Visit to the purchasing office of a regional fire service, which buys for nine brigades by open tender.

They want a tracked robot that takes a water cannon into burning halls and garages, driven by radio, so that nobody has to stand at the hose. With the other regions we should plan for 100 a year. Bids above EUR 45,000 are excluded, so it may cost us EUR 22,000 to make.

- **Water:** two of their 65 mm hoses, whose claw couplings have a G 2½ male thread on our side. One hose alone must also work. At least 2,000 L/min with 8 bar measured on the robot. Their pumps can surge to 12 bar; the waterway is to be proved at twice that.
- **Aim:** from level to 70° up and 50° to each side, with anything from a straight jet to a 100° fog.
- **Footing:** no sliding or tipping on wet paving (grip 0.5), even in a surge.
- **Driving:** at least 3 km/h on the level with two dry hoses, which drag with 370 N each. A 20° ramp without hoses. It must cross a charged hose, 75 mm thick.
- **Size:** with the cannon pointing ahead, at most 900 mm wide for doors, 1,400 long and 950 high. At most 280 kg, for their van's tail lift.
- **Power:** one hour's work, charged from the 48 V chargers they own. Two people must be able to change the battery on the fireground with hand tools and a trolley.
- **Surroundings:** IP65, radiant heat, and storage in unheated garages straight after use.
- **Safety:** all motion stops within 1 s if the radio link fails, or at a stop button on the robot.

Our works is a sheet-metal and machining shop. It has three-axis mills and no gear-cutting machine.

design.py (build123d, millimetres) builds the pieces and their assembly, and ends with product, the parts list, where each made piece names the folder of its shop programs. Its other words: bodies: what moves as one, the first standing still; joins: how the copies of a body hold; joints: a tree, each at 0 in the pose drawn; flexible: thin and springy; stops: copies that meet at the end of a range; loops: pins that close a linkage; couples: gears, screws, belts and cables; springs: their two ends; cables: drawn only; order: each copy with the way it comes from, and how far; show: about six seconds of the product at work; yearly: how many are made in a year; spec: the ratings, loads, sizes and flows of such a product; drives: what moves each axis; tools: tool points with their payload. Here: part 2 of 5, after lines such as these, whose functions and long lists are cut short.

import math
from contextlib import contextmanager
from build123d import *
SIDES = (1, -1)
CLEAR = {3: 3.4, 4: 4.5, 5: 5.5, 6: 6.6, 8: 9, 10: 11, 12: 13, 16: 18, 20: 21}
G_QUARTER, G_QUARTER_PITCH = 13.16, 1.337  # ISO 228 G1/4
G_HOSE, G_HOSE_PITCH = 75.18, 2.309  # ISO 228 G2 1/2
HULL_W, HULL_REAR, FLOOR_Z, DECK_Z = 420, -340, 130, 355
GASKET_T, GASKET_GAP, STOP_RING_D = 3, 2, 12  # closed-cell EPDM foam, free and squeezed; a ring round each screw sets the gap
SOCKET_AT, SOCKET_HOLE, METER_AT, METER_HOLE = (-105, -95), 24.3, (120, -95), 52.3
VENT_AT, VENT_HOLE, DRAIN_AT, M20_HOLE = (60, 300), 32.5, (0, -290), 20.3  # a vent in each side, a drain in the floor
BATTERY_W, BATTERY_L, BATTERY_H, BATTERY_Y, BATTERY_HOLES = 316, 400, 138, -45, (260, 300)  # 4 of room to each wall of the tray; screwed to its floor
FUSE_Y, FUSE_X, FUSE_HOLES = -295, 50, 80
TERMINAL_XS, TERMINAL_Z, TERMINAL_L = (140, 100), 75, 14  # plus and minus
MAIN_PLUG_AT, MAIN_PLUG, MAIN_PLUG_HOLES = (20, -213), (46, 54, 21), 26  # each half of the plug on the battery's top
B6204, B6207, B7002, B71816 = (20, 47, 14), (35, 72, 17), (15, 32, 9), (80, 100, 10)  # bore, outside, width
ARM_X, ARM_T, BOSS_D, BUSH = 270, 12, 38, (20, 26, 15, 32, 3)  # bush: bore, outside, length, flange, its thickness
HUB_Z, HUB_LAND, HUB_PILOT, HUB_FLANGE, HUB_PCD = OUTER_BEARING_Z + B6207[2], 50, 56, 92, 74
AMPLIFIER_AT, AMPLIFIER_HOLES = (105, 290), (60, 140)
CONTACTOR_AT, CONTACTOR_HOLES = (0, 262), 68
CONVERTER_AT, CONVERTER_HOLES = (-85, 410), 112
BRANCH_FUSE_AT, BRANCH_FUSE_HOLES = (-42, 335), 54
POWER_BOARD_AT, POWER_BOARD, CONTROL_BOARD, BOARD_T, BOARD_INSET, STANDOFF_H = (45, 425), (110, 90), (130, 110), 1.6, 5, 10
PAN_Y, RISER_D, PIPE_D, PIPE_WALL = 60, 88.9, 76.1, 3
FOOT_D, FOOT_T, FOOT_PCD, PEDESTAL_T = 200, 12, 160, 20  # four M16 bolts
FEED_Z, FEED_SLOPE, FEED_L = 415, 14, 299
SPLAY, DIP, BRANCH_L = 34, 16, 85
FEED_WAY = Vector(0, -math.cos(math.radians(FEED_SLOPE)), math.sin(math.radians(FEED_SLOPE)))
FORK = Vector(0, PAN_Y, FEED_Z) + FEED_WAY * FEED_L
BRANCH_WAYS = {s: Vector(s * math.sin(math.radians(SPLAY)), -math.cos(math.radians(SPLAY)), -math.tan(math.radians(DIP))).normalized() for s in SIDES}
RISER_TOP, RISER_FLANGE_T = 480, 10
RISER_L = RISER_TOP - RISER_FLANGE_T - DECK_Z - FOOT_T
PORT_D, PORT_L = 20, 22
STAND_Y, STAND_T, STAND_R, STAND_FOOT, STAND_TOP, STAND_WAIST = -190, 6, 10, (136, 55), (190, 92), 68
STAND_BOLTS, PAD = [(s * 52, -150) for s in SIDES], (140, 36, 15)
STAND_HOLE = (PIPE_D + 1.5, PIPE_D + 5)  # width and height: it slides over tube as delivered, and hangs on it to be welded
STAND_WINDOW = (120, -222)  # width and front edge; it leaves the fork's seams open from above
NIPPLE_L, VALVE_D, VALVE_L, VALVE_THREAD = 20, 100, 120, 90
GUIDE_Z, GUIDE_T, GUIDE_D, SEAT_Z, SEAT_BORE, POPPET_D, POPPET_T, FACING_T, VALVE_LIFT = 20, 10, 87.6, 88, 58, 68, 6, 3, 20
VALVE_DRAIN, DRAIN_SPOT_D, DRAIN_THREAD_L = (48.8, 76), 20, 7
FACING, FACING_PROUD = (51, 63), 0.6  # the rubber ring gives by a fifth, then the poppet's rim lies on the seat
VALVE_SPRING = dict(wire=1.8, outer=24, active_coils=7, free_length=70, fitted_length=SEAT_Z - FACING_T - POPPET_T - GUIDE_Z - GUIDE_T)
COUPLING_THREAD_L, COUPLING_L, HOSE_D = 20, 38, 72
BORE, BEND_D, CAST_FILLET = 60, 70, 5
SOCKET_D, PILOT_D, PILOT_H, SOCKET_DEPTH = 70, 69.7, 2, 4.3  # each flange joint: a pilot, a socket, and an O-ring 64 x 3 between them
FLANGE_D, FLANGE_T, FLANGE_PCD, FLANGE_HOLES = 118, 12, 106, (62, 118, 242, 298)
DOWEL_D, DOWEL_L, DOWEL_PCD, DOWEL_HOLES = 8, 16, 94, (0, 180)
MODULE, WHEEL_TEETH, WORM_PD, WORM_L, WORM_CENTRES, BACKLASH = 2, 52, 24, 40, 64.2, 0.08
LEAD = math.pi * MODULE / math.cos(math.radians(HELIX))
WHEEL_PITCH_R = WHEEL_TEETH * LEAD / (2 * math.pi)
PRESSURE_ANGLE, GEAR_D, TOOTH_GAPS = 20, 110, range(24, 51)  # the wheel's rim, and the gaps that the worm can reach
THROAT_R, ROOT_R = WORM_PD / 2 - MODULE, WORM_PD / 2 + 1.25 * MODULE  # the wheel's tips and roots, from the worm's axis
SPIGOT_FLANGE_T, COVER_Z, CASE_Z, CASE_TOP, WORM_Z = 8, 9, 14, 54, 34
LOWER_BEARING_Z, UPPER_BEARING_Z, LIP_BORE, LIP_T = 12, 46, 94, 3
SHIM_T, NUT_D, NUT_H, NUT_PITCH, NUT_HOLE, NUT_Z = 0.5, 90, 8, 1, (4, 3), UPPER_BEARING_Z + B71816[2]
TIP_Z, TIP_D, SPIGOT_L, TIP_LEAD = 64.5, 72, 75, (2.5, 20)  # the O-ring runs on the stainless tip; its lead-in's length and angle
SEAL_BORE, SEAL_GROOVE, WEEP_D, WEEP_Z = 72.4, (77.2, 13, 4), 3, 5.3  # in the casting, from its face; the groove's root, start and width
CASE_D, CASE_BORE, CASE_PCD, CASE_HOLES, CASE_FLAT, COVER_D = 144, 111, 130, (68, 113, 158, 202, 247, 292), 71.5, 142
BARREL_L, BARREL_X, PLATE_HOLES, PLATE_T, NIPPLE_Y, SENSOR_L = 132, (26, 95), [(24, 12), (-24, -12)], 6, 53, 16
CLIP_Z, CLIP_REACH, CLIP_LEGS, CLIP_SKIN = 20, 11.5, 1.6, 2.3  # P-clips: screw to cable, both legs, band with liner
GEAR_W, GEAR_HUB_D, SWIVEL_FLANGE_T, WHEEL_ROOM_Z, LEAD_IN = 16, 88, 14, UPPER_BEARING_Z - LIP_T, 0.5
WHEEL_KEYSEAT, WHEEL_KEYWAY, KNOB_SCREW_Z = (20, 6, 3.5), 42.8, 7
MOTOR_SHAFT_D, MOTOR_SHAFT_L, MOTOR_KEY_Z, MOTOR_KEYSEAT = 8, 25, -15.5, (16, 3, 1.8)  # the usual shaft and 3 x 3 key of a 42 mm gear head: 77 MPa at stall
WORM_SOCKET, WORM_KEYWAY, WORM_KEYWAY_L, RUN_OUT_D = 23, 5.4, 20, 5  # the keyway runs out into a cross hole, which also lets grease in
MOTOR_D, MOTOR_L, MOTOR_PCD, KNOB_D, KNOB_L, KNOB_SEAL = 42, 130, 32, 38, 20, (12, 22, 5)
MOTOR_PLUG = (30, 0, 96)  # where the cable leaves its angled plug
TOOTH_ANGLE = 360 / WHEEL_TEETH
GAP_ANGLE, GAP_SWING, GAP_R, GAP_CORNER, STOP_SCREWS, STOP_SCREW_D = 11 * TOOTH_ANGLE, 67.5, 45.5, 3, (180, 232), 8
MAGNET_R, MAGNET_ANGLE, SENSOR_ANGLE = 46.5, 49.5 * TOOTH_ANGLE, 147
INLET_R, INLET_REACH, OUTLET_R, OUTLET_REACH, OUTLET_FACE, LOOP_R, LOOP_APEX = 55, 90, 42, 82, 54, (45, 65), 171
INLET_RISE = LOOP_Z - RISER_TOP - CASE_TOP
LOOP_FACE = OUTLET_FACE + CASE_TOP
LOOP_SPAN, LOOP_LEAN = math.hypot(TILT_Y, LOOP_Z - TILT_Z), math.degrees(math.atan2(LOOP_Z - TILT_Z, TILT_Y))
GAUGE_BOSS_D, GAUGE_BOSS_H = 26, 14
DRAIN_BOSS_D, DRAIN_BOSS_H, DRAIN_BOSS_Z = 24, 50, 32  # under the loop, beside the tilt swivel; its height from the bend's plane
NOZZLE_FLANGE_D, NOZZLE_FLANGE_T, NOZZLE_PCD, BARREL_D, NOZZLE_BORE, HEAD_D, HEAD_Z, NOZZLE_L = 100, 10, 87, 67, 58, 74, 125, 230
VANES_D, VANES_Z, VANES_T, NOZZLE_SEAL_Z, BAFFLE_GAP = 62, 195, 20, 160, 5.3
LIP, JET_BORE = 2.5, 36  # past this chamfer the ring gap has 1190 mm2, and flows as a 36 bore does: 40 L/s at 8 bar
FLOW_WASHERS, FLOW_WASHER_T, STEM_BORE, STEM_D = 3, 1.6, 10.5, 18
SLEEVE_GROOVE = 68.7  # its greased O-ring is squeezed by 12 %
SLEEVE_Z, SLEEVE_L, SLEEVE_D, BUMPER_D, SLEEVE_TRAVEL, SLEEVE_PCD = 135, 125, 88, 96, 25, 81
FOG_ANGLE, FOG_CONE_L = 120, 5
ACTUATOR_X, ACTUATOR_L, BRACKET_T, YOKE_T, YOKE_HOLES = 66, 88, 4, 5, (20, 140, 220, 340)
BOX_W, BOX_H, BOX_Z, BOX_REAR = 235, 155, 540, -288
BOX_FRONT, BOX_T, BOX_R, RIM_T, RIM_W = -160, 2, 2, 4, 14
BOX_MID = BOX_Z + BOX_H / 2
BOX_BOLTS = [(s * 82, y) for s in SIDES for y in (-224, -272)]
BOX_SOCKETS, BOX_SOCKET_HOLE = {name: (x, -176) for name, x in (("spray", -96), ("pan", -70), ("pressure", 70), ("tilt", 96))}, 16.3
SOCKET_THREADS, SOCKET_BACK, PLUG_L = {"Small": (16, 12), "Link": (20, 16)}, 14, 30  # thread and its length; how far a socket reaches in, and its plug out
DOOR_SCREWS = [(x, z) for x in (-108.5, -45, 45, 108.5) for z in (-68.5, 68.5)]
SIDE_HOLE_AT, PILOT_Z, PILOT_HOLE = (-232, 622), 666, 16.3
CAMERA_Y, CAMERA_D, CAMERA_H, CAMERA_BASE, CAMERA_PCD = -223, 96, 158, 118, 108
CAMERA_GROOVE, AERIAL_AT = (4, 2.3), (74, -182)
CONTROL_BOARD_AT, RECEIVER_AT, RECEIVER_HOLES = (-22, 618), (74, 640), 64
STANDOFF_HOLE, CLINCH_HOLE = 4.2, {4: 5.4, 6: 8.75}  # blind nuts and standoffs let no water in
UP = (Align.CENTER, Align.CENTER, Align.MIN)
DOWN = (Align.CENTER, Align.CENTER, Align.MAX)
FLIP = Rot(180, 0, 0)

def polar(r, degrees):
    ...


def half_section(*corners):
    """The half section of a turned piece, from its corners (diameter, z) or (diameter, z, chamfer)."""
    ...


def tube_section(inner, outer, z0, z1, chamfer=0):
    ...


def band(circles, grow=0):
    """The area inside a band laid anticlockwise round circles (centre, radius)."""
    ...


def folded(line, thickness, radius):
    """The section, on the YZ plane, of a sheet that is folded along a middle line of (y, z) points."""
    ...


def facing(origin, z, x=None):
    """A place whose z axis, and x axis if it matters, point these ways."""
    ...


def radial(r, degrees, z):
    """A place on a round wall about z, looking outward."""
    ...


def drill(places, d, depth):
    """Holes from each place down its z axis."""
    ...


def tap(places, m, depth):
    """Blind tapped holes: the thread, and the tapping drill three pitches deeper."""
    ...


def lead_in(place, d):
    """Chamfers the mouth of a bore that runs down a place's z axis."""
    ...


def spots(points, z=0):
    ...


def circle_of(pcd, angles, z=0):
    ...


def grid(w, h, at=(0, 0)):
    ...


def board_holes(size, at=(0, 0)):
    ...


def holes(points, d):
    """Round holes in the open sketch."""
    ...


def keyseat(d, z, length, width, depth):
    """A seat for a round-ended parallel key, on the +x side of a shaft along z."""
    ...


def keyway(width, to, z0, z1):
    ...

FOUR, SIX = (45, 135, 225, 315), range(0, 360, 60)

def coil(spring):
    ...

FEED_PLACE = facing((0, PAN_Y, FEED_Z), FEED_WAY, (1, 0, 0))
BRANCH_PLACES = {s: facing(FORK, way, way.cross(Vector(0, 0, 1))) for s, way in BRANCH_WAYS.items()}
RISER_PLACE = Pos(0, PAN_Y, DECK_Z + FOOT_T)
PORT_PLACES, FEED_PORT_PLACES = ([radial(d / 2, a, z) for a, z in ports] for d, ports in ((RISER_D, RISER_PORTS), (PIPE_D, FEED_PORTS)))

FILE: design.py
STAND_LINE = [(STAND_Y + STAND_FOOT[1], DECK_Z + STAND_T / 2), (STAND_Y, DECK_Z + STAND_T / 2), (STAND_Y, BOX_Z - STAND_T / 2), (STAND_Y - STAND_TOP[1], BOX_Z - STAND_T / 2)]
STAND_PIPE_Z = FEED_Z + (PAN_Y - STAND_Y) * math.tan(math.radians(FEED_SLOPE))


def fork_cuts(place, way, others):
    """Where a tube that leaves the fork this way meets the other two: the mitre planes, in the tube's own coordinates."""
    return [Plane(place.inverse() * facing(FORK, way - other)) for other in others]


FEED_CUTS = fork_cuts(FEED_PLACE, -FEED_WAY, BRANCH_WAYS.values())
BRANCH_CUTS = {s: fork_cuts(BRANCH_PLACES[s], BRANCH_WAYS[s], (-FEED_WAY, BRANCH_WAYS[-s])) for s in SIDES}


def make_foot():
    """Closes the riser and bolts to the deck."""
    with BuildPart() as foot:
        with BuildSketch():
            Circle(FOOT_D / 2)
            holes([polar(FOOT_PCD / 2, a) for a in FOUR], CLEAR[16])
        extrude(amount=FOOT_T)
    return foot.part


def make_riser():
    with BuildPart() as riser:
        revolve(tube_section(RISER_D - 2 * PIPE_WALL, RISER_D, 0, RISER_L), Axis.Z)
        drill([RISER_PLACE.inverse() * FEED_PLACE * Pos(0, 0, RISER_D)], PIPE_D - 2 * PIPE_WALL, RISER_D)
        drill(PORT_PLACES, PORT_D, 10)
    return riser.part


def make_riser_flange():
    """Its upper face is at z = 0. It is welded from inside, before the foot closes the riser, so no bead lies under the screws' heads."""
    t, inside = RISER_FLANGE_T, RISER_D - 2 * PIPE_WALL - 0.4
    with BuildPart() as flange:
        revolve(half_section((BORE, -t - 3, 2), (inside, -t - 3, 0.5), (inside, -t), (FLANGE_D, -t, 0.5), (FLANGE_D, 0, 0.5), (SOCKET_D, 0, 0.5), (SOCKET_D, -SOCKET_DEPTH), (BORE, -SOCKET_DEPTH)), Axis.Z)
        drill(circle_of(FLANGE_PCD, FLANGE_HOLES), CLEAR[6], t)
    return flange.part


def make_feed_pipe():
    """From its saddle on the riser to the fork."""
    with BuildPart() as pipe:
        revolve(tube_section(PIPE_D - 2 * PIPE_WALL, PIPE_D, 0, FEED_L + PIPE_D), Axis.Z)
        with Locations(FEED_PLACE.inverse() * Pos(0, PAN_Y, FEED_Z)):
            Cylinder(RISER_D / 2, 3 * PIPE_D, mode=Mode.SUBTRACT)
        for plane in FEED_CUTS:
            split(bisect_by=plane)
        drill(FEED_PORT_PLACES, PORT_D, 10)
    return pipe.part


def branch(side):
    with BuildPart() as pipe:
        revolve(tube_section(PIPE_D - 2 * PIPE_WALL, PIPE_D, -PIPE_D, BRANCH_L), Axis.Z)
        for plane in BRANCH_CUTS[side]:
            split(bisect_by=plane)
    return pipe.part


def make_right_branch():
    return branch(1)


def make_left_branch():
    with BuildPart() as pipe:
        add(mirror(branch(1), Plane.YZ, mode=Mode.PRIVATE))
    return pipe.part


def make_port():
    """A G1/4 socket, welded into a pipe's wall at z = 0."""
    with BuildPart() as port:
        revolve(tube_section(G_QUARTER, PORT_D - 0.2, -5, PORT_L - 5, 0.5), Axis.Z)
    return port.part


def make_stand():
    """Holds the feed pipe over the deck, and carries the control box."""
    foot, top, neck = STAND_FOOT[0] / 2, STAND_TOP[0] / 2, 70
    crown = STAND_PIPE_Z + (PIPE_D + STAND_T * math.sin(math.radians(FEED_SLOPE))) / 2 / math.cos(math.radians(FEED_SLOPE))
    edge = [(foot, DECK_Z), (foot, DECK_Z + 22), (STAND_WAIST / 2, DECK_Z + 42), (STAND_WAIST / 2, STAND_PIPE_Z - 62), (neck, STAND_PIPE_Z - 30), (neck, BOX_Z - 42), (top, BOX_Z - 24), (top, BOX_Z)]
    with BuildPart() as stand:
        extrude(folded(STAND_LINE, STAND_T, STAND_R), top, both=True)
        with BuildSketch(Plane.XZ):
            Polygon(*edge, *[(-x, z) for x, z in edge[::-1]], align=None)
            with Locations((0, crown - STAND_HOLE[1] / 2)):
                SlotOverall(*STAND_HOLE[::-1], rotation=90, mode=Mode.SUBTRACT)
        extrude(amount=-HULL_REAR, mode=Mode.INTERSECT)
        with BuildSketch(Plane.XY.offset(BOX_Z)):
            with Locations((0, STAND_WINDOW[1])):
                RectangleRounded(STAND_WINDOW[0], STAND_TOP[1], 12, align=(Align.CENTER, Align.MAX))
        extrude(amount=-STAND_T, mode=Mode.SUBTRACT)
        drill(spots(STAND_BOLTS, DECK_Z + STAND_T), CLEAR[10], STAND_T)
        drill(spots(BOX_BOLTS, BOX_Z), CLEAR[6], STAND_T)
    return stand.part


def make_inlet_nipple():
    """The check valve screws on its M90 x 2 thread, up to z = 0. It is tacked to a branch with its valve screwed home and the drain pointing down."""
    inside = PIPE_D - 2 * PIPE_WALL
    with BuildPart() as nipple:
        revolve(half_section((inside, -NIPPLE_L), (PIPE_D, -NIPPLE_L), (PIPE_D, -8, 2), (VALVE_D, -8, 1), (VALVE_D, 0, 0.5), (85.7, 0), (85.7, 4.5), (VALVE_THREAD, 4.5), (VALVE_THREAD, GUIDE_Z, 1.5),
                             (76, GUIDE_Z, 0.5), (76, 0), (inside, -10)), Axis.Z)
    return nipple.part


VALVE_DRAIN_PLACE = radial(VALVE_DRAIN[0], 90, VALVE_DRAIN[1])


def make_valve_body():
    """M90 x 2 at z = 0, G2 1/2 for the coupling at the other end, the seat between them; the drain lies underneath, just behind the seat."""
    floor, shoulder = VALVE_L - COUPLING_THREAD_L - 2.5, GUIDE_Z + GUIDE_T
    with BuildPart() as body:
        revolve(half_section((VALVE_THREAD + 0.5, 0, 0.5), (VALVE_D, 0, 1), (VALVE_D, SEAT_Z - 6), (90, SEAT_Z + 12), (90, VALVE_L, 1), (G_HOSE, VALVE_L, 1), (G_HOSE, floor + 5), (76, floor + 5), (76, floor),
                             (SEAT_BORE, floor), (SEAT_BORE, SEAT_Z, 0.5), (84, SEAT_Z, 2), (84, shoulder), (GUIDE_D + 0.2, shoulder), (GUIDE_D + 0.2, GUIDE_Z + 2), (VALVE_THREAD + 1, GUIDE_Z + 2),
                             (VALVE_THREAD + 1, GUIDE_Z - 3), (VALVE_THREAD, GUIDE_Z - 3), (VALVE_THREAD, 5), (VALVE_THREAD + 0.5, 5)), Axis.Z)
        drill([VALVE_DRAIN_PLACE * FLIP], DRAIN_SPOT_D, 2)
        drill([VALVE_DRAIN_PLACE], G_QUARTER, 10)
    return body.part


def spider(d, rim, spoke, hub, hole, thickness):
    with BuildPart() as part:
        with BuildSketch() as plate:
            Circle(d / 2)
            Circle(d / 2 - rim, mode=Mode.SUBTRACT)
            Circle(hub / 2)
            with PolarLocations(0, 3):
                Rectangle(d / 2 - rim / 2, spoke, align=(Align.MIN, Align.CENTER))
            fillet([v for v in plate.vertices() if abs(v.Y) > 0.1], 3.2)
            holes([(0, 0)], hole)
        extrude(amount=thickness)
    return part.part


def make_valve_guide():
    return spider(GUIDE_D - 0.1, 8, 8, 26, 10, GUIDE_T)


def make_poppet(groove=True):
    floor, rim = SEAT_Z - FACING_T, SEAT_Z - FACING_PROUD
    stop = GUIDE_Z + GUIDE_T + VALVE_LIFT
    with BuildPart() as poppet:
        revolve(half_section((0, GUIDE_Z - 4), (9.9, GUIDE_Z - 4, 1), (9.9, stop), (19.6, stop, 0.5), (19.6, floor - POPPET_T), (POPPET_D, floor - POPPET_T, 3), (POPPET_D, rim), (44, rim), (12, SEAT_Z + 6), (0, SEAT_Z + 6)), Axis.Z)
        if groove:
            revolve(tube_section(*FACING, floor, SEAT_Z), Axis.Z, mode=Mode.SUBTRACT)
    return poppet.part


def flat_ring(inner, outer, thickness):
    with BuildPart() as ring:
        with BuildSketch():
            Circle(outer / 2)
            holes([(0, 0)], inner)
        extrude(amount=thickness)
    return ring.part


def make_valve_facing():
    return flat_ring(*FACING, FACING_T)


def make_inlet_gasket():
    return flat_ring(60, 72, 3)


def make_valve_spring():
    return coil(VALVE_SPRING)


def coupling_claws(z, way):
    with Locations(*[Rot(0, 0, a) * Pos(47, 0, z + way * 14) for a in (45 * way, 180 + 45 * way)]):
        Box(12, 24, 28)


def make_inlet_coupling():
    """KY65 claw coupling with a G2 1/2 male thread; its shoulder is at z = 0."""
    with BuildPart() as half:
        revolve(half_section((60, -COUPLING_THREAD_L), (G_HOSE, -COUPLING_THREAD_L, 1.5), (G_HOSE, 0), (84, 0, 1), (84, 12), (94, 20), (94, COUPLING_L, 1), (60, COUPLING_L)), Axis.Z)
        coupling_claws(COUPLING_L, -1)
    return half.part


def make_hose_coupling():
    with BuildPart() as half:
        revolve(half_section((60, 0), (94, 0, 1), (94, 20), (84, 28), (84, 42, 2), (HOSE_D, 42), (HOSE_D, 72), (60, 72)), Axis.Z)
        coupling_claws(0, 1)
    return half.part


def make_hose_binding():
    with BuildPart() as binding:
        revolve(tube_section(HOSE_D, HOSE_D + 7, 42, 72, 1.5), Axis.Z)
    return binding.part


# ================================================================ swivel: pan and tilt share every piece
def make_spigot():
    """Its M80 x 1 thread takes the ring nut, which carries the water's thrust."""
    d, relief = B71816[0], NUT_Z - 0.5
    nose = TIP_D - 2 * TIP_LEAD[0] * math.tan(math.radians(TIP_LEAD[1]))
    with BuildPart() as spigot:
        revolve(half_section((BORE, -PILOT_H, 0.5), (PILOT_D, -PILOT_H, 0.4), (PILOT_D, 0), (FLANGE_D, 0, 0.5), (FLANGE_D, SPIGOT_FLANGE_T, 0.5), (86, SPIGOT_FLANGE_T), (86, LOWER_BEARING_Z), (d, LOWER_BEARING_Z),
                             (d, relief), (d - 1.6, relief), (d - 1.6, relief + 2), (d, relief + 2), (d, TIP_Z, 0.7), (TIP_D, TIP_Z), (TIP_D, SPIGOT_L - TIP_LEAD[0]), (nose, SPIGOT_L), (BORE, SPIGOT_L, 0.5)), Axis.Z)
        keyseat(d, WORM_Z, *WHEEL_KEYSEAT)
        drill(circle_of(FLANGE_PCD, FLANGE_HOLES, SPIGOT_FLANGE_T), 6, SPIGOT_FLANGE_T)
    return spigot.part


NUT_HOLES = [radial(NUT_D / 2, a, NUT_H / 2 + 0.5) for a in FOUR]


def make_spigot_nut():
    """M80 x 1, with holes for a pin spanner; its nose bears on the inner ring alone."""
    d, nose = B71816[0], 86
    with BuildPart() as ring_nut:
        revolve(half_section((d, 0, LEAD_IN), (nose, 0), (nose, 1), (NUT_D, 1, 0.5), (NUT_D, NUT_H, 0.5), (d, NUT_H, LEAD_IN)), Axis.Z)
        drill(NUT_HOLES, *NUT_HOLE)
    return ring_nut.part


def make_swivel_cover():
    """Its lip lies on the lower bearing, as the case's lip lies under the upper one."""
    outside, top, pilot = B71816[1], LOWER_BEARING_Z + B71816[2], CASE_BORE - 0.06
    with BuildPart() as cover:
        revolve(half_section((outside, COVER_Z, LEAD_IN), (COVER_D, COVER_Z, 0.5), (COVER_D, CASE_Z), (pilot, CASE_Z), (pilot, top - 2, 0.8), (outside + 4, top - 2), (outside + 4, top + LIP_T, 0.5),
                             (LIP_BORE, top + LIP_T, 0.5), (LIP_BORE, top), (outside, top)), Axis.Z)
        drill(circle_of(CASE_PCD, CASE_HOLES, CASE_Z), CLEAR[6], CASE_Z - COVER_Z)
    return cover.part


BARREL_ENDS = [facing((WORM_CENTRES, s * BARREL_L / 2, WORM_Z), (0, s, 0), (1, 0, 0)) for s in SIDES]
SENSOR_PLACE, *STOP_PLACES = CASE_FLATS = [radial(CASE_FLAT, a, WORM_Z) for a in (SENSOR_ANGLE, *STOP_SCREWS)]
BARREL_CLIP, SIDE_CLIP = radial(BARREL_X[1], 0, WORM_Z), radial(CASE_FLAT, 180, CLIP_Z)
MAGNET_PLACE = radial(MAGNET_R, MAGNET_ANGLE, WORM_Z)
CASE_MOUTHS = [(Pos(0, 0, CASE_Z) * FLIP, CASE_BORE), (Pos(0, 0, CASE_TOP), B71816[1]), *[(end, B7002[1]) for end in BARREL_ENDS]]


def make_swivel_case():
    """The worm lies along y on the +x side; either end takes the motor."""
    with BuildPart() as case:
        with BuildSketch(Plane.XY.offset(CASE_Z)) as outline:
            Circle(CASE_D / 2)
            with Locations((sum(BARREL_X) / 2, 0)):
                Rectangle(BARREL_X[1] - BARREL_X[0], BARREL_L)
            fillet(outline.vertices().group_by(Axis.X)[-1], 3)
            fillet([v for v in outline.vertices() if abs(v.Y) > BARREL_L / 2 - 0.1 and v.X < CASE_D / 2], 12)
        extrude(amount=CASE_TOP - CASE_Z)
        with Locations(*CASE_FLATS):
            Box(CASE_TOP, 30, 2, align=UP, mode=Mode.SUBTRACT)
        revolve(half_section((0, CASE_Z), (CASE_BORE, CASE_Z), (CASE_BORE, WHEEL_ROOM_Z), (LIP_BORE, WHEEL_ROOM_Z), (LIP_BORE, UPPER_BEARING_Z), (B71816[1], UPPER_BEARING_Z), (B71816[1], CASE_TOP), (0, CASE_TOP)), Axis.Z, mode=Mode.SUBTRACT)
        drill(circle_of(CASE_PCD, CASE_HOLES, CASE_TOP), CLEAR[6], CASE_TOP)
        drill([facing((WORM_CENTRES, BARREL_L / 2, WORM_Z), (0, 1, 0))], B7002[1], BARREL_L)
        for mouth, d in CASE_MOUTHS:
            lead_in(mouth, d)
        tap([end * p for end in BARREL_ENDS for p in spots(PLATE_HOLES)], 5, 12)
        drill([facing((BARREL_X[1], s * NIPPLE_Y, WORM_Z), (1, 0, 0)) for s in SIDES], 6, BARREL_X[1] - WORM_CENTRES)  # for grease
        drill(CASE_FLATS, 8, 20)
        tap([BARREL_CLIP, SIDE_CLIP], 5, 10)
    return case.part


def worm_flank(x, h, side):
    """How far along the worm its flank lies, x toward the wheel and h from the wheel's middle plane; with half the backlash."""
    half = LEAD / 4 + BACKLASH / 2 - (math.hypot(x, h) - WORM_PD / 2) * math.tan(math.radians(PRESSURE_ANGLE))
    return LEAD * math.atan2(h, x) / (2 * math.pi) + side * half


def wheel_flank(radius, h, side):
    """In each plane h the worm is a rack, which touches the wheel where its normal passes through the pitch point."""
    x = WORM_CENTRES - radius
    for _ in range(40):
        slope = (worm_flank(x + 0.001, h, side) - worm_flank(x - 0.001, h, side)) / 0.002
        y = (WORM_CENTRES - WHEEL_PITCH_R - x) / slope
        x += (math.hypot(WORM_CENTRES - x, y) - radius) / 2
    return Vector(*polar(radius, math.degrees(math.atan2(y, WORM_CENTRES - x) - (y - worm_flank(x, h, side)) / WHEEL_PITCH_R)), WORM_Z + h)


def tooth_gap():
    """The room that the worm's thread sweeps out of the wheel, on +x, with the clearance under its tip."""
    sections, top = [], GEAR_D / 2 + 0.5
    for h in [(GEAR_W + 1) * k / 6 for k in range(-3, 4)]:
        root, foot = math.sqrt(ROOT_R ** 2 - h ** 2), WORM_CENTRES - math.sqrt((WORM_TIP / 2) ** 2 - h ** 2)
        left, right = ([wheel_flank(foot + (top - foot) * k / 6, h, s) for k in range(7)] for s in SIDES)
        floor = [right[0], *[Vector(WORM_CENTRES - root, worm_flank(root, h, -s), WORM_Z + h) for s in SIDES], left[0]]
        sections.append(Wire([Edge.make_spline(left), Edge.make_line(left[-1], right[-1]), Edge.make_spline(right[::-1]), *map(Edge.make_line, floor, floor[1:])]))
    return Solid.make_loft(sections)


def gap_end(s, r, inset=0):
    """A point on the sector's end face, or inset before it; the face lies flat on the stop screw."""
    off = STOP_SCREW_D / 2 - inset
    return polar(r, GAP_ANGLE + s * (GAP_SWING + math.degrees(math.asin(off / r))))


def make_worm_wheel(teeth=True):
    """Its throated teeth wrap the worm by 70 degrees and touch it along lines: 380 MPa at 90 N m, if one tooth bears alone."""
    low, high = LOWER_BEARING_Z + B71816[2], UPPER_BEARING_Z - SHIM_T
    with BuildPart() as wheel:
        revolve(tube_section(0, GEAR_D, WORM_Z - GEAR_W / 2, WORM_Z + GEAR_W / 2), Axis.Z)
        revolve(tube_section(0, GEAR_HUB_D, low, high, 0.5), Axis.Z)
        revolve(half_section((0, low), (B71816[0] + 1, low), (B71816[0] + 0.1, low + 0.5), (B71816[0] + 0.1, high - 0.5), (B71816[0] + 1, high), (0, high)), Axis.Z, mode=Mode.SUBTRACT)
        keyway(WHEEL_KEYSEAT[1], WHEEL_KEYWAY, low, high)
        if teeth:
            with Locations((0, 0, WORM_Z)):
                Torus(WORM_CENTRES, THROAT_R, mode=Mode.SUBTRACT)
            with Locations(*[Rot(0, 0, k * TOOTH_ANGLE) for k in TOOTH_GAPS]):
                add(tooth_gap(), mode=Mode.SUBTRACT)
            drill([MAGNET_PLACE * Pos(0, 0, 10)], 6.1, 10)
            with BuildSketch(Plane.XY.offset(WORM_Z)) as gap:
                Polygon(gap_end(-1, GAP_R / 2), gap_end(-1, CASE_D), polar(CASE_D, GAP_ANGLE), gap_end(1, CASE_D), gap_end(1, GAP_R / 2), align=None)
                Circle(GAP_R, mode=Mode.SUBTRACT)
                fillet([v for s in SIDES for v in gap.vertices().sort_by_distance(gap_end(s, GAP_R))[:1]], GAP_CORNER)
            extrude(amount=GEAR_W / 2, both=True, mode=Mode.SUBTRACT)
    return wheel.part


# Two angular contact bearings stand face to face between the plates. The shims at the worm's shoulders are picked to leave under 0.05 of end play.
WORM_SHOULDER, WORM_SHANK, KNOB_Z = BARREL_L / 2 - B7002[2] - SHIM_T, 18.5, BARREL_L / 2 + PLATE_T + 1
WORM_ROOT, WORM_TIP = WORM_PD - 2.5 * MODULE, WORM_PD + 2 * MODULE
WORM_GROOVE = LEAD / 2 - 2.5 * MODULE * math.tan(math.radians(PRESSURE_ANGLE))  # its width at the root
WORM_END = (WORM_L + WORM_TIP - WORM_SHANK) / 2  # beyond its full length the thread falls to the shank at 45 degrees, so that it ends in no feather edge
RUN_OUT = radial(WORM_SHANK / 2, 0, WORM_KEYWAY_L - BARREL_L / 2)


def make_worm(thread=True):
    """Single start, right hand. The motor's keyed shaft slides in at -z, and takes no thrust; the knob sits at +z."""
    d, end = B7002[0], BARREL_L / 2
    flank = (WORM_TIP + 1 - WORM_ROOT) / 2 * math.tan(math.radians(PRESSURE_ANGLE))
    groove = half_section((WORM_ROOT, -WORM_GROOVE / 2), (WORM_TIP + 1, -WORM_GROOVE / 2 - flank), (WORM_TIP + 1, WORM_GROOVE / 2 + flank), (WORM_ROOT, WORM_GROOVE / 2))
    one_turn = Solid.sweep(groove, Wire([Edge.make_helix(LEAD, LEAD, WORM_PD / 2)]), is_frenet=True)
    with BuildPart() as worm:
        revolve(half_section((0, -end), (d, -end, 0.5), (d, -WORM_SHOULDER), (WORM_SHANK, -WORM_SHOULDER), (WORM_SHANK, -WORM_END), (WORM_TIP, -WORM_L / 2), (WORM_TIP, WORM_L / 2), (WORM_SHANK, WORM_END),
                             (WORM_SHANK, WORM_SHOULDER), (d, WORM_SHOULDER), (d, end, 0.4), (11.95, end), (11.95, KNOB_Z + 14, 0.5), (0, KNOB_Z + 14)), Axis.Z)
        for k in range(-5, 5) if thread else ():
            add(one_turn.moved(Pos(0, 0, k * LEAD)), mode=Mode.SUBTRACT)
        drill([facing((0, 0, -end), (0, 0, -1))], MOTOR_SHAFT_D, WORM_SOCKET)
        lead_in(facing((0, 0, -end), (0, 0, -1)), MOTOR_SHAFT_D)
        keyway(MOTOR_KEYSEAT[1], WORM_KEYWAY, -end, WORM_KEYWAY_L - end)
        drill([RUN_OUT], RUN_OUT_D, WORM_SHANK / 2)
    return worm.part


def barrel_plate(bore, motor=False):
    """Keeps a worm bearing in; z = 0 lies on the case."""
    with BuildPart() as plate:
        with BuildSketch():
            RectangleRounded(2 * (BARREL_X[1] - WORM_CENTRES), CASE_TOP - CASE_Z, 6)
            holes([(0, 0)], bore)
            holes(PLATE_HOLES, CLEAR[5])
        extrude(amount=PLATE_T)
        if motor:
            with Locations(*[p * FLIP for p in circle_of(MOTOR_PCD, FOUR)]):
                CounterSinkHole(CLEAR[4] / 2, 4.6, PLATE_T, 90)
        else:
            lead_in(Pos(0, 0, PLATE_T), bore)
    return plate.part


def make_worm_plate():
    return barrel_plate(25.2, motor=True)


def make_knob_plate():
    """Carries the lip seal on the worm's free end."""
    return barrel_plate(KNOB_SEAL[1])


def make_knob():
    """Turns the worm by hand when the power is off."""
    with BuildPart() as knob:
        revolve(tube_section(12, KNOB_D, 0, KNOB_L, 1), Axis.Z)
        drill([facing((KNOB_D / 2, 0, KNOB_SCREW_Z), (1, 0, 0))], 5, KNOB_D / 2)
    return knob.part


def make_gear_motor():
    """Its face is at z = 0, its body lies toward +z."""
    with BuildPart() as motor:
        revolve(half_section((8.1, -2.5), (25, -2.5), (25, 0), (MOTOR_D, 0, 0.5), (MOTOR_D, 50), (MOTOR_D - 2, 50), (MOTOR_D - 2, 52), (MOTOR_D, 52), (MOTOR_D, MOTOR_L, 3), (0, MOTOR_L), (0, 15), (14.1, 15), (14.1, 8), (8.1, 8)), Axis.Z)
        with Locations(MOTOR_PLUG):
            Cylinder(7, 26, align=UP)
        with Locations(facing((MOTOR_PLUG[0], 0, MOTOR_PLUG[2] + 19), (1, 0, 0))):
            Cylinder(6, 12, align=DOWN)
        tap([p * FLIP for p in circle_of(MOTOR_PCD, FOUR)], 4, 8)
    return motor.part


def make_gear_motor_shaft():
    """With the planet carrier, which locates it in the gear head."""
    d = MOTOR_SHAFT_D - 0.02
    with BuildPart() as shaft:
        revolve(half_section((0, -MOTOR_SHAFT_L), (d, -MOTOR_SHAFT_L, 0.4), (d, 8), (14, 8), (14, 15), (0, 15)), Axis.Z)
        keyseat(MOTOR_SHAFT_D, MOTOR_KEY_Z, *MOTOR_KEYSEAT)
    return shaft.part


# ================================================================ the three cast bends; each lies in its xz plane and starts up z
def reach_flange(x, z):
    return facing((x, 0, z), (-1, 0, 0), (0, 0, 1))


_apex = LOOP_APEX - LOOP_FACE
# centre line (x, z), the radius at each corner, and each flange: its place (z into the casting), diameter and thickness
INLET_BEND = ([(0, 0), (0, INLET_RISE), (INLET_REACH, INLET_RISE)], [INLET_R], [(Pos(), CASE_D, SWIVEL_FLANGE_T), (reach_flange(INLET_REACH, INLET_RISE), FLANGE_D, FLANGE_T)])
LOOP_BEND = ([(0, 0), (0, _apex), (LOOP_SPAN, _apex), (LOOP_SPAN, INLET_REACH - LOOP_FACE)], LOOP_R, [(Pos(), CASE_D, SWIVEL_FLANGE_T), (Pos(LOOP_SPAN, 0, INLET_REACH - LOOP_FACE), FLANGE_D, FLANGE_T)])

OUTLET_BEND = ([(0, 0), (0, OUTLET_FACE), (OUTLET_REACH, OUTLET_FACE)], [OUTLET_R], [(Pos(), FLANGE_D, FLANGE_T), (reach_flange(OUTLET_REACH, OUTLET_FACE), NOZZLE_FLANGE_D, FLANGE_T)])
GAUGE_PLACE = Pos(INLET_R, 0, INLET_RISE - INLET_R) * Rot(0, -45, 0) * Pos(0, 0, INLET_R + BEND_D / 2 + GAUGE_BOSS_H)
LOOP_DRAIN_PLACE = facing((-BORE / 2 * math.sin(math.radians(LOOP_LEAN)), DRAIN_BOSS_H, DRAIN_BOSS_Z), (0, 1, 0), (1, 0, 0))  # it meets the bore on its lowest line
INLET_CLOCK, LOOP_CLOCK = 180, 90 + LOOP_LEAN  # from a bend's plane to its swivel's worm
JOINT_HOLES, JOINT_DOWELS = ([a + LOOP_CLOCK for a in angles] for angles in (FLANGE_HOLES, DOWEL_HOLES))
SPOT_D, SPOT_T = 12, FLANGE_T - 2


def waterway(bend, d):
    """A round rod of diameter d along a bend's centre line."""
    line, radii, _ = bend
    points = [Vector(x, 0, z) for x, z in line]
    last, edges = points[0], []
    for before, corner, after, r in zip(points, points[1:], points[2:], radii):
        a, b = (corner - before).normalized(), (after - corner).normalized()
        edges += [Edge.make_line(last, corner - a * r), Edge.make_tangent_arc(corner - a * r, a, corner + b * r)]
        last = corner + b * r
    return Solid.sweep(Face(Wire.make_circle(d / 2)), Wire(edges + [Edge.make_line(last, points[-1])]))


def flange_section(d, t):
    """A cast flange: its back has draft and rises in a cone to the pipe."""
    hub, rise = (104, 0.56) if d == CASE_D else (BEND_D + 8, 0.4)  # round a swivel's socket the wall is 7 or more
    rim = t - 1.2
    foot = rim + (d - hub) / 2 * math.tan(math.radians(8))
    top = foot + (hub - BEND_D + 8) * rise
    return half_section((0, 0), (d, 0), (d, rim, 1.5), (hub, foot), (BEND_D - 8, top), (0, top))


def cast_bend(bend):
    """The outside of a bend with its flanges, solid."""
    with BuildPart() as body:
        add(waterway(bend, BEND_D))
        for place, d, t in bend[2]:
            add(Solid.revolve(flange_section(d, t), 360, Axis.Z).moved(place * Rot(0, 0, 90)))
        if bend is INLET_BEND:
            with Locations(GAUGE_PLACE):
                Cone(GAUGE_BOSS_D / 2 + 2, GAUGE_BOSS_D / 2, GAUGE_BOSS_H + 6, align=DOWN)
        skin = waterway(bend, BEND_D).shell()
        pipe = [e for f in body.faces() if f.geom_type not in (GeomType.CONE, GeomType.PLANE) and skin.distance_to(f.position_at(0.5, 0.5)) < 0.001 for e in f.edges()]
        fillet([e for f in body.faces().filter_by(GeomType.CONE) for e in f.edges() if e in pipe], CAST_FILLET)
        if bend is LOOP_BEND:
            with Locations(LOOP_DRAIN_PLACE):
                Cone(DRAIN_BOSS_D / 2 + 1.5, DRAIN_BOSS_D / 2, DRAIN_BOSS_H - 5, align=DOWN)
            boss = body.faces().filter_by(GeomType.CONE).sort_by_distance(LOOP_DRAIN_PLACE.position)[0]
            fillet(boss.edges().filter_by(GeomType.BSPLINE), CAST_FILLET - 2)
    return body.part


SWIVEL_STEPS = [(B71816[1], UPPER_BEARING_Z + B71816[2] + 0.2 - CASE_TOP), (NUT_D + 2, TIP_Z + 0.5 - CASE_TOP), (SEAL_BORE, SPIGOT_L + 0.5 - CASE_TOP)]  # bearing, nut, tip
SOCKET_MOUTHS = [(FLIP, B71816[1]), (Pos(0, 0, SWIVEL_STEPS[-2][1]) * FLIP, SEAL_BORE)]


def swivel_socket(clock):
    """The O-ring stands still in its groove. What passes it leaves by the weep hole, which lies at clock, over the worm."""
    root, start, width = SEAL_GROOVE
    for d, depth in SWIVEL_STEPS:
        drill([FLIP], d, depth)
    for mouth, d in SOCKET_MOUTHS:
        lead_in(mouth, d)
    drill([Pos(0, 0, start + width)], root, width)
    drill([radial(CASE_D / 2, clock, WEEP_Z)], WEEP_D, 28)
    drill([p * FLIP for p in circle_of(CASE_PCD, [a + clock for a in CASE_HOLES])], 6, SWIVEL_FLANGE_T + 1)


def bolt_holes(place):
    """Clearance holes through a flange, spot-faced on its back."""
    drill([place * p for p in circle_of(FLANGE_PCD, FLANGE_HOLES, FLANGE_T)], CLEAR[6], FLANGE_T)
    drill([place * p for p in circle_of(FLANGE_PCD, FLANGE_HOLES, SPOT_T + 5)], SPOT_D, 5)


def make_inlet_bend():
    outlet = INLET_BEND[2][1][0]
    with BuildPart() as bend:
        add(cast_bend(INLET_BEND))
        add(waterway(INLET_BEND, BORE), mode=Mode.SUBTRACT)
        add(Solid.revolve(tube_section(BORE, PILOT_D, -PILOT_H, 0), 360, Axis.Z).moved(outlet))
        swivel_socket(INLET_CLOCK)
        bolt_holes(outlet)
        drill([outlet * p * FLIP for p in circle_of(DOWEL_PCD, DOWEL_HOLES)], DOWEL_D + 0.1, DOWEL_L / 2 + 0.5)
        drill([GAUGE_PLACE], G_QUARTER, GAUGE_BOSS_H + 8)
    return bend.part


def make_loop_bend():
    inlet = LOOP_BEND[2][1][0]
    with BuildPart() as bend:
        add(cast_bend(LOOP_BEND))
        add(waterway(LOOP_BEND, BORE), mode=Mode.SUBTRACT)
        swivel_socket(LOOP_CLOCK)
        drill([inlet * FLIP], SOCKET_D, SOCKET_DEPTH)
        drill([inlet * p * FLIP for p in circle_of(FLANGE_PCD, JOINT_HOLES)], 6, FLANGE_T + 1)
        drill([inlet * p * FLIP for p in circle_of(DOWEL_PCD, JOINT_DOWELS)], DOWEL_D, DOWEL_L / 2)
        drill([LOOP_DRAIN_PLACE], G_QUARTER, DRAIN_BOSS_H - 15)
    return bend.part


def make_outlet_bend():
    outlet = OUTLET_BEND[2][1][0]
    with BuildPart() as bend:
        add(cast_bend(OUTLET_BEND))
        add(waterway(OUTLET_BEND, BORE), mode=Mode.SUBTRACT)
        drill([FLIP, outlet * FLIP], SOCKET_D, SOCKET_DEPTH)
        bolt_holes(Pos())
        drill([outlet * p * FLIP for p in circle_of(NOZZLE_PCD, FOUR)], 6, FLANGE_T + 1.5)
    return bend.part


# ================================================================ nozzle; the actuator lies on its +x side, which is underneath
def make_nozzle_body():
    clip, seal, head = VANES_Z + VANES_T, NOZZLE_SEAL_Z, HEAD_D - 0.2
    with BuildPart() as body:
        revolve(half_section((NOZZLE_BORE, -PILOT_H, 1), (PILOT_D, -PILOT_H, 0.4), (PILOT_D, 0), (NOZZLE_FLANGE_D, 0, 0.5), (NOZZLE_FLANGE_D, NOZZLE_FLANGE_T, 0.5), (HEAD_D, NOZZLE_FLANGE_T), (HEAD_D, 16), (BARREL_D, 30),
                             (BARREL_D, HEAD_Z - 14), (head, HEAD_Z), (head, seal), (SLEEVE_GROOVE, seal), (SLEEVE_GROOVE, seal + 4), (head, seal + 4), (head, NOZZLE_L, 1), (VANES_D, NOZZLE_L, LIP),
                             (VANES_D, clip + 2.15), (65, clip + 2.15), (65, clip), (VANES_D, clip), (VANES_D, VANES_Z), (NOZZLE_BORE, VANES_Z)), Axis.Z)
        drill(circle_of(NOZZLE_PCD, FOUR, NOZZLE_FLANGE_T), CLEAR[6], NOZZLE_FLANGE_T)
    return body.part


def make_vanes():
    """Calm the flow and hold the baffle."""
    return spider(VANES_D - 0.15, 2.5, 3, 18, 10, VANES_T)


BAFFLE_TOP = NOZZLE_L + BAFFLE_GAP + 4


def make_baffle():
    start, face = VANES_Z + VANES_T + FLOW_WASHERS * FLOW_WASHER_T, NOZZLE_L + BAFFLE_GAP
    with BuildPart() as baffle:
        revolve(half_section((STEM_BORE, start), (STEM_D, start), (STEM_D, face - 12), (36, face), (VANES_D, face, 0.4), (VANES_D, BAFFLE_TOP, 0.5), (STEM_BORE, BAFFLE_TOP)), Axis.Z)
    return baffle.part


def make_sleeve():
    """Forward, its bore gathers the water into a straight jet; drawn back, its cone begins at the lip and spreads a fog."""
    mouth = HEAD_D + 2 * FOG_CONE_L * math.tan(math.radians(FOG_ANGLE / 2))
    with BuildPart() as sleeve:
        revolve(half_section((HEAD_D, 0, 1.2), (SLEEVE_D, 0, 0.5), (SLEEVE_D, SLEEVE_L - 34), (BUMPER_D, SLEEVE_L - 24), (BUMPER_D, SLEEVE_L, 1.2), (mouth, SLEEVE_L), (HEAD_D, SLEEVE_L - FOG_CONE_L)), Axis.Z)
        tap([p * FLIP for p in circle_of(SLEEVE_PCD, YOKE_HOLES)], 3, 8)
    return sleeve.part


def make_actuator_bracket():
    with BuildPart() as bracket:
        with BuildSketch():
            add(band([((0, 0), NOZZLE_FLANGE_D / 2 + 1), ((ACTUATOR_X, 0), 18)]))
            holes([(0, 0)], HEAD_D + 0.5)
            holes([polar(NOZZLE_PCD / 2, a) for a in FOUR], CLEAR[6])
            holes([(ACTUATOR_X, s * 10) for s in SIDES], CLEAR[4])
        extrude(amount=BRACKET_T)
    return bracket.part


def make_yoke():
    with BuildPart() as yoke:
        with BuildSketch():
            add(band([((0, 0), SLEEVE_D / 2 + 1), ((ACTUATOR_X, 0), 12)]))
            holes([(0, 0)], HEAD_D + 0.4)
            holes([polar(SLEEVE_PCD / 2, a) for a in YOKE_HOLES], CLEAR[3])
            holes([(ACTUATOR_X, 0)], CLEAR[6])
        extrude(amount=YOKE_T)
    return yoke.part


YOKE_Z = SLEEVE_Z - YOKE_T
ROD_END = YOKE_Z - NOZZLE_FLANGE_T - BRACKET_T


def make_actuator():
    """Motor, screw and end switches in a sealed case."""
    nut = ACTUATOR_L - 10
    with BuildPart() as case:
        revolve(half_section((0, 0), (32, 0, 1), (32, 40, 2), (26, 40), (26, ACTUATOR_L, 2), (12.1, ACTUATOR_L), (12.1, nut), (18.1, nut), (18.1, nut - 8 - SLEEVE_TRAVEL), (0, nut - 8 - SLEEVE_TRAVEL)), Axis.Z)
        with Locations(facing((0, 12, 24), (0, 1, 0))):
            Cylinder(5, 14, align=UP)
        tap([Pos(0, s * 10, 0) * FLIP for s in SIDES], 4, 10)
    return case.part


def make_actuator_rod():
    nut = ACTUATOR_L - 10
    with BuildPart() as rod:
        revolve(half_section((0, nut - 8), (18, nut - 8), (18, nut), (12, nut), (12, ROD_END, 0.5), (0, ROD_END)), Axis.Z)
        tap([Pos(0, 0, ROD_END)], 6, 12)
    return rod.part


# ================================================================ control box
BOX_LINE = [(BOX_REAR, BOX_Z + BOX_T / 2), (BOX_FRONT - BOX_T / 2, BOX_Z + BOX_T / 2), (BOX_FRONT - BOX_T / 2, BOX_Z + BOX_H - BOX_T / 2), (BOX_REAR, BOX_Z + BOX_H - BOX_T / 2)]
CAMERA_SCREWS = [Vector(0, CAMERA_Y) + Vector(polar(CAMERA_PCD / 2, a)) for a in FOUR]
BOX_STANDOFFS = board_holes(CONTROL_BOARD, CONTROL_BOARD_AT) + [(RECEIVER_AT[0], RECEIVER_AT[1] + k * RECEIVER_HOLES / 2) for k in SIDES]


def make_box_shell():
    """Floor, front and roof."""
    with BuildPart() as shell:
        extrude(folded(BOX_LINE, BOX_T, BOX_R), BOX_W / 2 - BOX_T, both=True)
        drill(spots(BOX_BOLTS, BOX_Z + BOX_T), CLINCH_HOLE[6], BOX_T)
        drill(spots(BOX_SOCKETS.values(), BOX_Z + BOX_T), BOX_SOCKET_HOLE, BOX_T)
        drill([Pos(p.X, p.Y, BOX_Z + BOX_H) for p in CAMERA_SCREWS], CLINCH_HOLE[4], BOX_T)
        drill([Pos(0, CAMERA_Y, BOX_Z + BOX_H)], 24, BOX_T)
        drill([Pos(*AERIAL_AT, BOX_Z + BOX_H)], 10.3, BOX_T)
        drill([facing((x, BOX_FRONT, z), (0, 1, 0)) for x, z in BOX_STANDOFFS], STANDOFF_HOLE, BOX_T)
    return shell.part


def box_side(hole):
    with BuildPart() as side:
        with BuildSketch() as plate:
            with Locations(((BOX_REAR + BOX_FRONT) / 2, BOX_MID)):
                Rectangle(BOX_FRONT - BOX_REAR, BOX_H)
            fillet(plate.vertices().group_by(Axis.X)[-1], BOX_R + BOX_T)
            holes([SIDE_HOLE_AT], hole)
        extrude(amount=BOX_T)
    return side.part


def make_box_right_side():
    return box_side(22.3)  # for the stop button


def make_box_left_side():
    return box_side(M20_HOLE)  # for the link's socket


def box_frame(inset, thickness, screw):
    with BuildPart() as frame:
        with BuildSketch():
            Rectangle(BOX_W - 2 * inset, BOX_H - 2 * inset)
            RectangleRounded(BOX_W - 2 * (BOX_T + RIM_W), BOX_H - 2 * (BOX_T + RIM_W), 5, mode=Mode.SUBTRACT)
            holes(DOOR_SCREWS, screw)
        extrude(amount=thickness)
    return frame.part


def make_box_rim():
    """Set back in the box by the squeezed gasket: the door is drawn up against the walls' edges."""
    return box_frame(BOX_T, RIM_T, CLINCH_HOLE[4])


def make_door_gasket():
    return box_frame(BOX_T, GASKET_T, CLEAR[4])


def make_box_door():
    with BuildPart() as door:
        with BuildSketch():
            RectangleRounded(BOX_W, BOX_H, 2)
            holes(DOOR_SCREWS, CLEAR[4])
            holes([(0, PILOT_Z - BOX_MID)], PILOT_HOLE)
        extrude(amount=BOX_T)
    return door.part


def bare_board(size):
    with BuildPart() as board:
        with BuildSketch():
            Rectangle(*size)
            holes(board_holes(size), 3.2)
        extrude(amount=BOARD_T)
    return board.part


def make_control_board():
    return bare_board(CONTROL_BOARD)


def make_power_board():
    return bare_board(POWER_BOARD)


# ================================================================ standard parts and bought units, modelled simply
CAP_HEAD = {3: (5.5, 2.5), 4: (7, 3), 5: (8.5, 4), 6: (10, 5), 8: (13, 6), 10: (16, 8), 12: (18, 10)}  # ISO 4762: head, key
BUTTON_HEAD = {4: (7.6, 2.2, 2.5), 6: (10.5, 3.3, 4)}  # ISO 7380: head, height, key
HEXAGON = {8: (13, 5.3), 10: (16, 6.4), 12: (18, 7.5), 16: (24, 10), 20: (30, 12.5)}  # ISO 4017: across flats, height


def hexagon(across, z0, z1, mode=Mode.ADD):
    extrude(Face(Wire.make_polygon([(*polar(across / math.sqrt(3), a), z0) for a in SIX])), z1 - z0, dir=(0, 0, 1), mode=mode)


def turned(*corners):
    with BuildPart() as part:
        revolve(half_section(*corners), Axis.Z)
    return part.part


def socket_screw(key, top, *corners):
    with BuildPart() as screw:
        revolve(half_section(*corners), Axis.Z)
        hexagon(key, top - 0.6 * key, top, Mode.SUBTRACT)
    return screw.part


def cap_screw(m, length):
    head, key = CAP_HEAD[m]
    return socket_screw(key, m, (0, -length), (m, -length, m / 10), (m, 0), (head, 0), (head, m, m / 10), (0, m))


def button_screw(m, length):
    head, height, key = BUTTON_HEAD[m]
    return socket_screw(key, height, (0, -length), (m, -length, m / 10), (m, 0), (head, 0), (head, 0.2 * height), (0.8 * head, 0.7 * height), (0.5 * head, height), (0, height))


def countersunk_screw(m, length):
    return socket_screw(0.625 * m, 0, (0, -length), (m, -length, m / 10), (m, -0.62 * m), (2.24 * m, 0), (0, 0))


def set_screw(m, length):
    return socket_screw(m / 2, 0, (0, -length), (m, -length, m / 6), (m, 0), (0, 0))


def shoulder_screw(d, length, m, thread, head, height):
    """ISO 7379; the shoulder's end is at z = 0."""
    return socket_screw(d / 2, length + height, (0, -thread), (m, -thread, m / 10), (m, 0), (d - 0.03, 0), (d - 0.03, length), (head, length), (head, length + height, 1), (0, length + height))


def hex_bolt(m, length):
    with BuildPart() as bolt:
        revolve(half_section((0, -length), (m, -length, m / 20), (m, 0), (0, 0)), Axis.Z)
        hexagon(HEXAGON[m][0], 0, HEXAGON[m][1])
    return bolt.part


def flange_bolt(length):
    """M8, DIN 6921."""
    with BuildPart() as bolt:
        revolve(half_section((0, -length), (8, -length, 0.8), (8, 0), (18, 0), (18, 1.2), (13, 2.6), (0, 2.6)), Axis.Z)
        hexagon(13, 1, 8.1)
    return bolt.part


def nut(m, across, height, collar=0):
    with BuildPart() as part:
        hexagon(across, 0, height)
        if collar:
            revolve(half_section((0, height), (0.94 * across, height), (0.8 * across, height + collar), (0, height + collar)), Axis.Z)
        drill([Pos(0, 0, height + collar)], m, height + collar)
    return part.part


def ring(inner, outer, z0, z1):
    return turned((inner, z0), (outer, z0), (outer, z1), (inner, z1))


def inner_ring(size):
    d, outside, width = size
    land, race = d + 0.32 * (outside - d), d + 0.2 * (outside - d)
    return turned((d, 0), (land, 0), (land, 0.35 * width), (race, 0.35 * width), (race, 0.65 * width), (land, 0.65 * width), (land, width), (d, width))


def outer_ring(size):
    """With the balls and both seals, which lie a little below the faces."""
    d, outside, width = size
    seal, race, lip = d + 0.32 * (outside - d) + 0.1, d + 0.2 * (outside - d) + 0.04, outside - 0.3 * (outside - d)
    low, high = 0.35 * width + 0.02, 0.65 * width - 0.02
    return turned((seal, 0.4), (lip, 0.4), (lip, 0), (outside, 0, 0.3), (outside, width, 0.3), (lip, width), (lip, width - 0.4), (seal, width - 0.4), (seal, high), (race, high), (race, low), (seal, low))


def circlip(inner, outer, thickness):
    with BuildPart() as clip:
        with BuildSketch():
            Circle(outer / 2)
            holes([(0, 0)], inner)
            Rectangle(inner / 8, outer, align=(Align.CENTER, Align.MAX), mode=Mode.SUBTRACT)
        extrude(amount=thickness)
    return clip.part


def o_ring(bore, cord=3):
    with BuildPart() as seal:
        Torus((bore + cord) / 2, cord / 2)
    return seal.part


def key(width, height, length):
    with BuildPart() as part:
        with BuildSketch(Plane.YZ):
            SlotOverall(length, width, rotation=90)
        extrude(amount=height)
    return part.part


def make_bush():
    bore, outside, length, flange, t = BUSH
    return turned((bore, t - length), (outside + 0.04, t - length, 0.4), (outside + 0.04, 0), (flange, 0), (flange, t), (bore, t))


def make_shaft_seal():
    return turned((HUB_LAND, 5.5), (54, 2), (54, 0), (B6207[1], 0, 0.6), (B6207[1], 8, 0.6), (HUB_LAND, 8), (HUB_LAND, 7.4), (54, 6.8))


def make_knob_seal():
    bore, outside, width = KNOB_SEAL
    return turned((bore - 0.05, 3), (15, 1), (15, 0), (outside, 0, 0.4), (outside, width, 0.4), (bore - 0.05, width), (bore - 0.05, width - 0.5), (14, 4))


def make_eye_bolt():
    with BuildPart() as eye:
        revolve(half_section((0, -20.5), (12, -20.5, 1), (12, 0), (30, 0), (30, 5), (20, 10), (0, 10)), Axis.Z)
        with Locations(Pos(0, 0, 26) * Rot(90, 0, 0)):
            Torus(21, 6)
    return eye.part


def threaded_fitting(m, thread, across, height, bore, *top):
    """A stud below z = 0, a hexagon, and a turned top."""
    with BuildPart() as fitting:
        revolve(half_section((0, -thread), (m, -thread, 0.5), (m, 0), *top, (0, top[-1][1])), Axis.Z)
        hexagon(across, 0, height)
        if bore:
            drill([Pos(0, 0, top[-1][1])], bore, top[-1][1] + thread)
    return fitting.part


def panel_socket(m, length):
    """Its flange, with a seal, lies on the back of the wall at z = 0."""
    return turned((0, -SOCKET_BACK), (m - 2, -SOCKET_BACK), (m - 2, -3), (m + 4, -3), (m + 4, 0), (m, 0), (m, length, 0.5), (m - 4, length), (m - 4, length - 8), (0, length - 8))


def cable_plug(m):
    """Keyed; its ring screws on the socket, whose end is at z = 0."""
    return turned((0, -7), (m - 4.2, -7, 0.5), (m - 4.2, 0), (m, 0), (m, -6), (m + 3, -6, 0.5), (m + 3, 6, 1), (m - 1, 6), (m - 1, PLUG_L - 8), (m - 7, PLUG_L), (0, PLUG_L))


def make_vent():
    return threaded_fitting(32, 14, 41, 6, 0, (40, 6), (40, 14), (34, 16))


def make_breather_drain():
    return threaded_fitting(20, 10, 24, 5, 0, (20, 5), (20, 8), (16, 10))


def make_transmitter():
    return threaded_fitting(G_QUARTER, 12, 22, 8, 0, (22, 8), (22, 46), (14, 50), (14, 60))


ELBOW_OUTLET = Pos(0, 0, 12) * Rot(0, 90, 0) * Pos(0, 0, 20)


def make_sprinkler_elbow():
    with BuildPart() as elbow:
        revolve(half_section((0, -10), (G_QUARTER, -10, 0.5), (G_QUARTER, 0), (18, 0), (18, 12), (0, 12)), Axis.Z)
        with Locations((0, 0, 12)):
            Sphere(10)
        with Locations(ELBOW_OUTLET):
            Cylinder(9, 20, align=DOWN)
        drill([ELBOW_OUTLET], G_QUARTER, 12)
    return elbow.part


def make_grease_nipple():
    return threaded_fitting(6, 5.5, 7, 3, 0, (4.6, 3), (4.6, 6), (6.5, 8), (4, 10.5))


def make_sprinkler():
    return threaded_fitting(G_QUARTER, 10, 17, 7, 0, (13, 7), (13, 14), (8, 18))


def make_hall_sensor():
    return threaded_fitting(8, SENSOR_L, 13, 4, 0, (8, 14), (6, 14), (6, 20))


def make_drain_valve():
    """A spring holds its ball open until water presses on it; drawn shut."""
    return threaded_fitting(G_QUARTER, DRAIN_THREAD_L, 17, 8, 0, (15, 8), (15, 18), (12, 20))


def make_drain_cock():
    with BuildPart() as cock:
        revolve(half_section((0, -9), (G_QUARTER, -9, 0.5), (G_QUARTER, 0), (0, 0)), Axis.Z)
        hexagon(20, 0, 33)
        drill([Pos(0, 0, 33)], G_QUARTER, 9)
        with Locations(facing((10, 0, 12), (1, 0, 0), (0, 1, 0))):
            Cylinder(4, 9, align=UP)
            with Locations((0, 0, 9)):
                Box(28, 7, 6, align=UP)
    return cock.part


def make_gauge():
    with BuildPart() as gauge:
        revolve(half_section((0, -11), (G_QUARTER, -11, 0.5), (G_QUARTER, 0), (G_QUARTER, 8), (49, 8, 2), (49, 35.5, 1), (42, 35.5), (42, 33), (45, 33), (45, 32), (0, 32)), Axis.Z)
        hexagon(14, 0, 8)
    return gauge.part


def make_gauge_dial():
    with BuildPart() as dial:
        revolve(tube_section(0, 45, 32, 33), Axis.Z)
        with Locations((5, 0, 33)):
            Box(26, 1.5, 1, align=UP)
    return dial.part


def cased_unit(length, width, height, screws, flange, m=4):
    """A case on a 3 mm foot that reaches flange further at both ends of y."""
    with BuildPart() as unit:
        with BuildSketch():
            RectangleRounded(width, length + 2 * flange, 4)
            holes(screws, CLEAR[m])
        extrude(amount=3)
        with BuildSketch():
            RectangleRounded(width, length, 4)
        extrude(amount=height)
        chamfer(unit.faces().sort_by(Axis.Z)[-1].edges(), 1.5)
    return unit.part


def make_amplifier():
    with BuildPart() as amplifier:
        add(cased_unit(124, 80, 30, grid(*AMPLIFIER_HOLES), 14))
        with Locations(*[(s * 30, 0, 30) for s in SIDES]):  # plugs: supply and CAN inboard, motor and encoder outboard
            Box(16, 100, 14, align=UP)
    return amplifier.part


def make_converter():
    return cased_unit(98, 70, 32, [(0, k * CONVERTER_HOLES / 2) for k in SIDES], 13)


def make_fuse_holder():
    return cased_unit(66, 34, 32, [(0, k * FUSE_HOLES / 2) for k in SIDES], 13)


def make_branch_fuse_holder():
    return cased_unit(42, 24, 22, [(0, k * BRANCH_FUSE_HOLES / 2) for k in SIDES], 12)


def main_plug_half(screws):
    with BuildPart() as half:
        Box(*MAIN_PLUG, align=UP)
        fillet(half.edges().filter_by(Axis.Y), 4)
        if screws:
            with Locations(*[(0, k * MAIN_PLUG_HOLES / 2, MAIN_PLUG[2]) for k in SIDES]):
                CounterBoreHole(CLEAR[5] / 2, 5, 5, MAIN_PLUG[2])
    return half.part


def make_receiver():
    return cased_unit(52, 46, 20, [(0, k * RECEIVER_HOLES / 2) for k in SIDES], 11, m=3)


def make_contactor():
    with BuildPart() as contactor:
        with BuildSketch():
            SlotOverall(CONTACTOR_HOLES + 14, 30, rotation=90)
            holes([(0, k * CONTACTOR_HOLES / 2) for k in SIDES], CLEAR[4])
        extrude(amount=3)
        Cylinder(27, 48, align=UP)
        with Locations(*[(0, k * 13, 48) for k in SIDES]):
            Cylinder(6, 16, align=UP)
    return contactor.part


MAIN_PLUG_SCREWS = [Pos(MAIN_PLUG_AT[0], MAIN_PLUG_AT[1] - BATTERY_Y + k * MAIN_PLUG_HOLES / 2, BATTERY_H) for k in SIDES]
BATTERY_SCREWS = [p * FLIP for p in spots(grid(*BATTERY_HOLES))]


def make_battery():
    """In a steel case with six tapped bosses; its terminals face aft."""
    with BuildPart() as battery:
        Box(BATTERY_W, BATTERY_L, BATTERY_H, align=UP)
        fillet(battery.edges().filter_by(Axis.Y), 7)
        with Locations(*[facing((x, -BATTERY_L / 2, TERMINAL_Z), (0, -1, 0)) for x in TERMINAL_XS]):
            Cylinder(10, TERMINAL_L, align=UP)
        with Locations(*[facing((x, -BATTERY_L / 2, TERMINAL_Z), (0, -1, 0)) for x in (SOCKET_AT[0], 60)]):  # plugs for the charger and the meter
            Cylinder(7, TERMINAL_L, align=UP)
        tap(BATTERY_SCREWS, 6, 12)
        tap(MAIN_PLUG_SCREWS, 5, 11)
    return battery.part
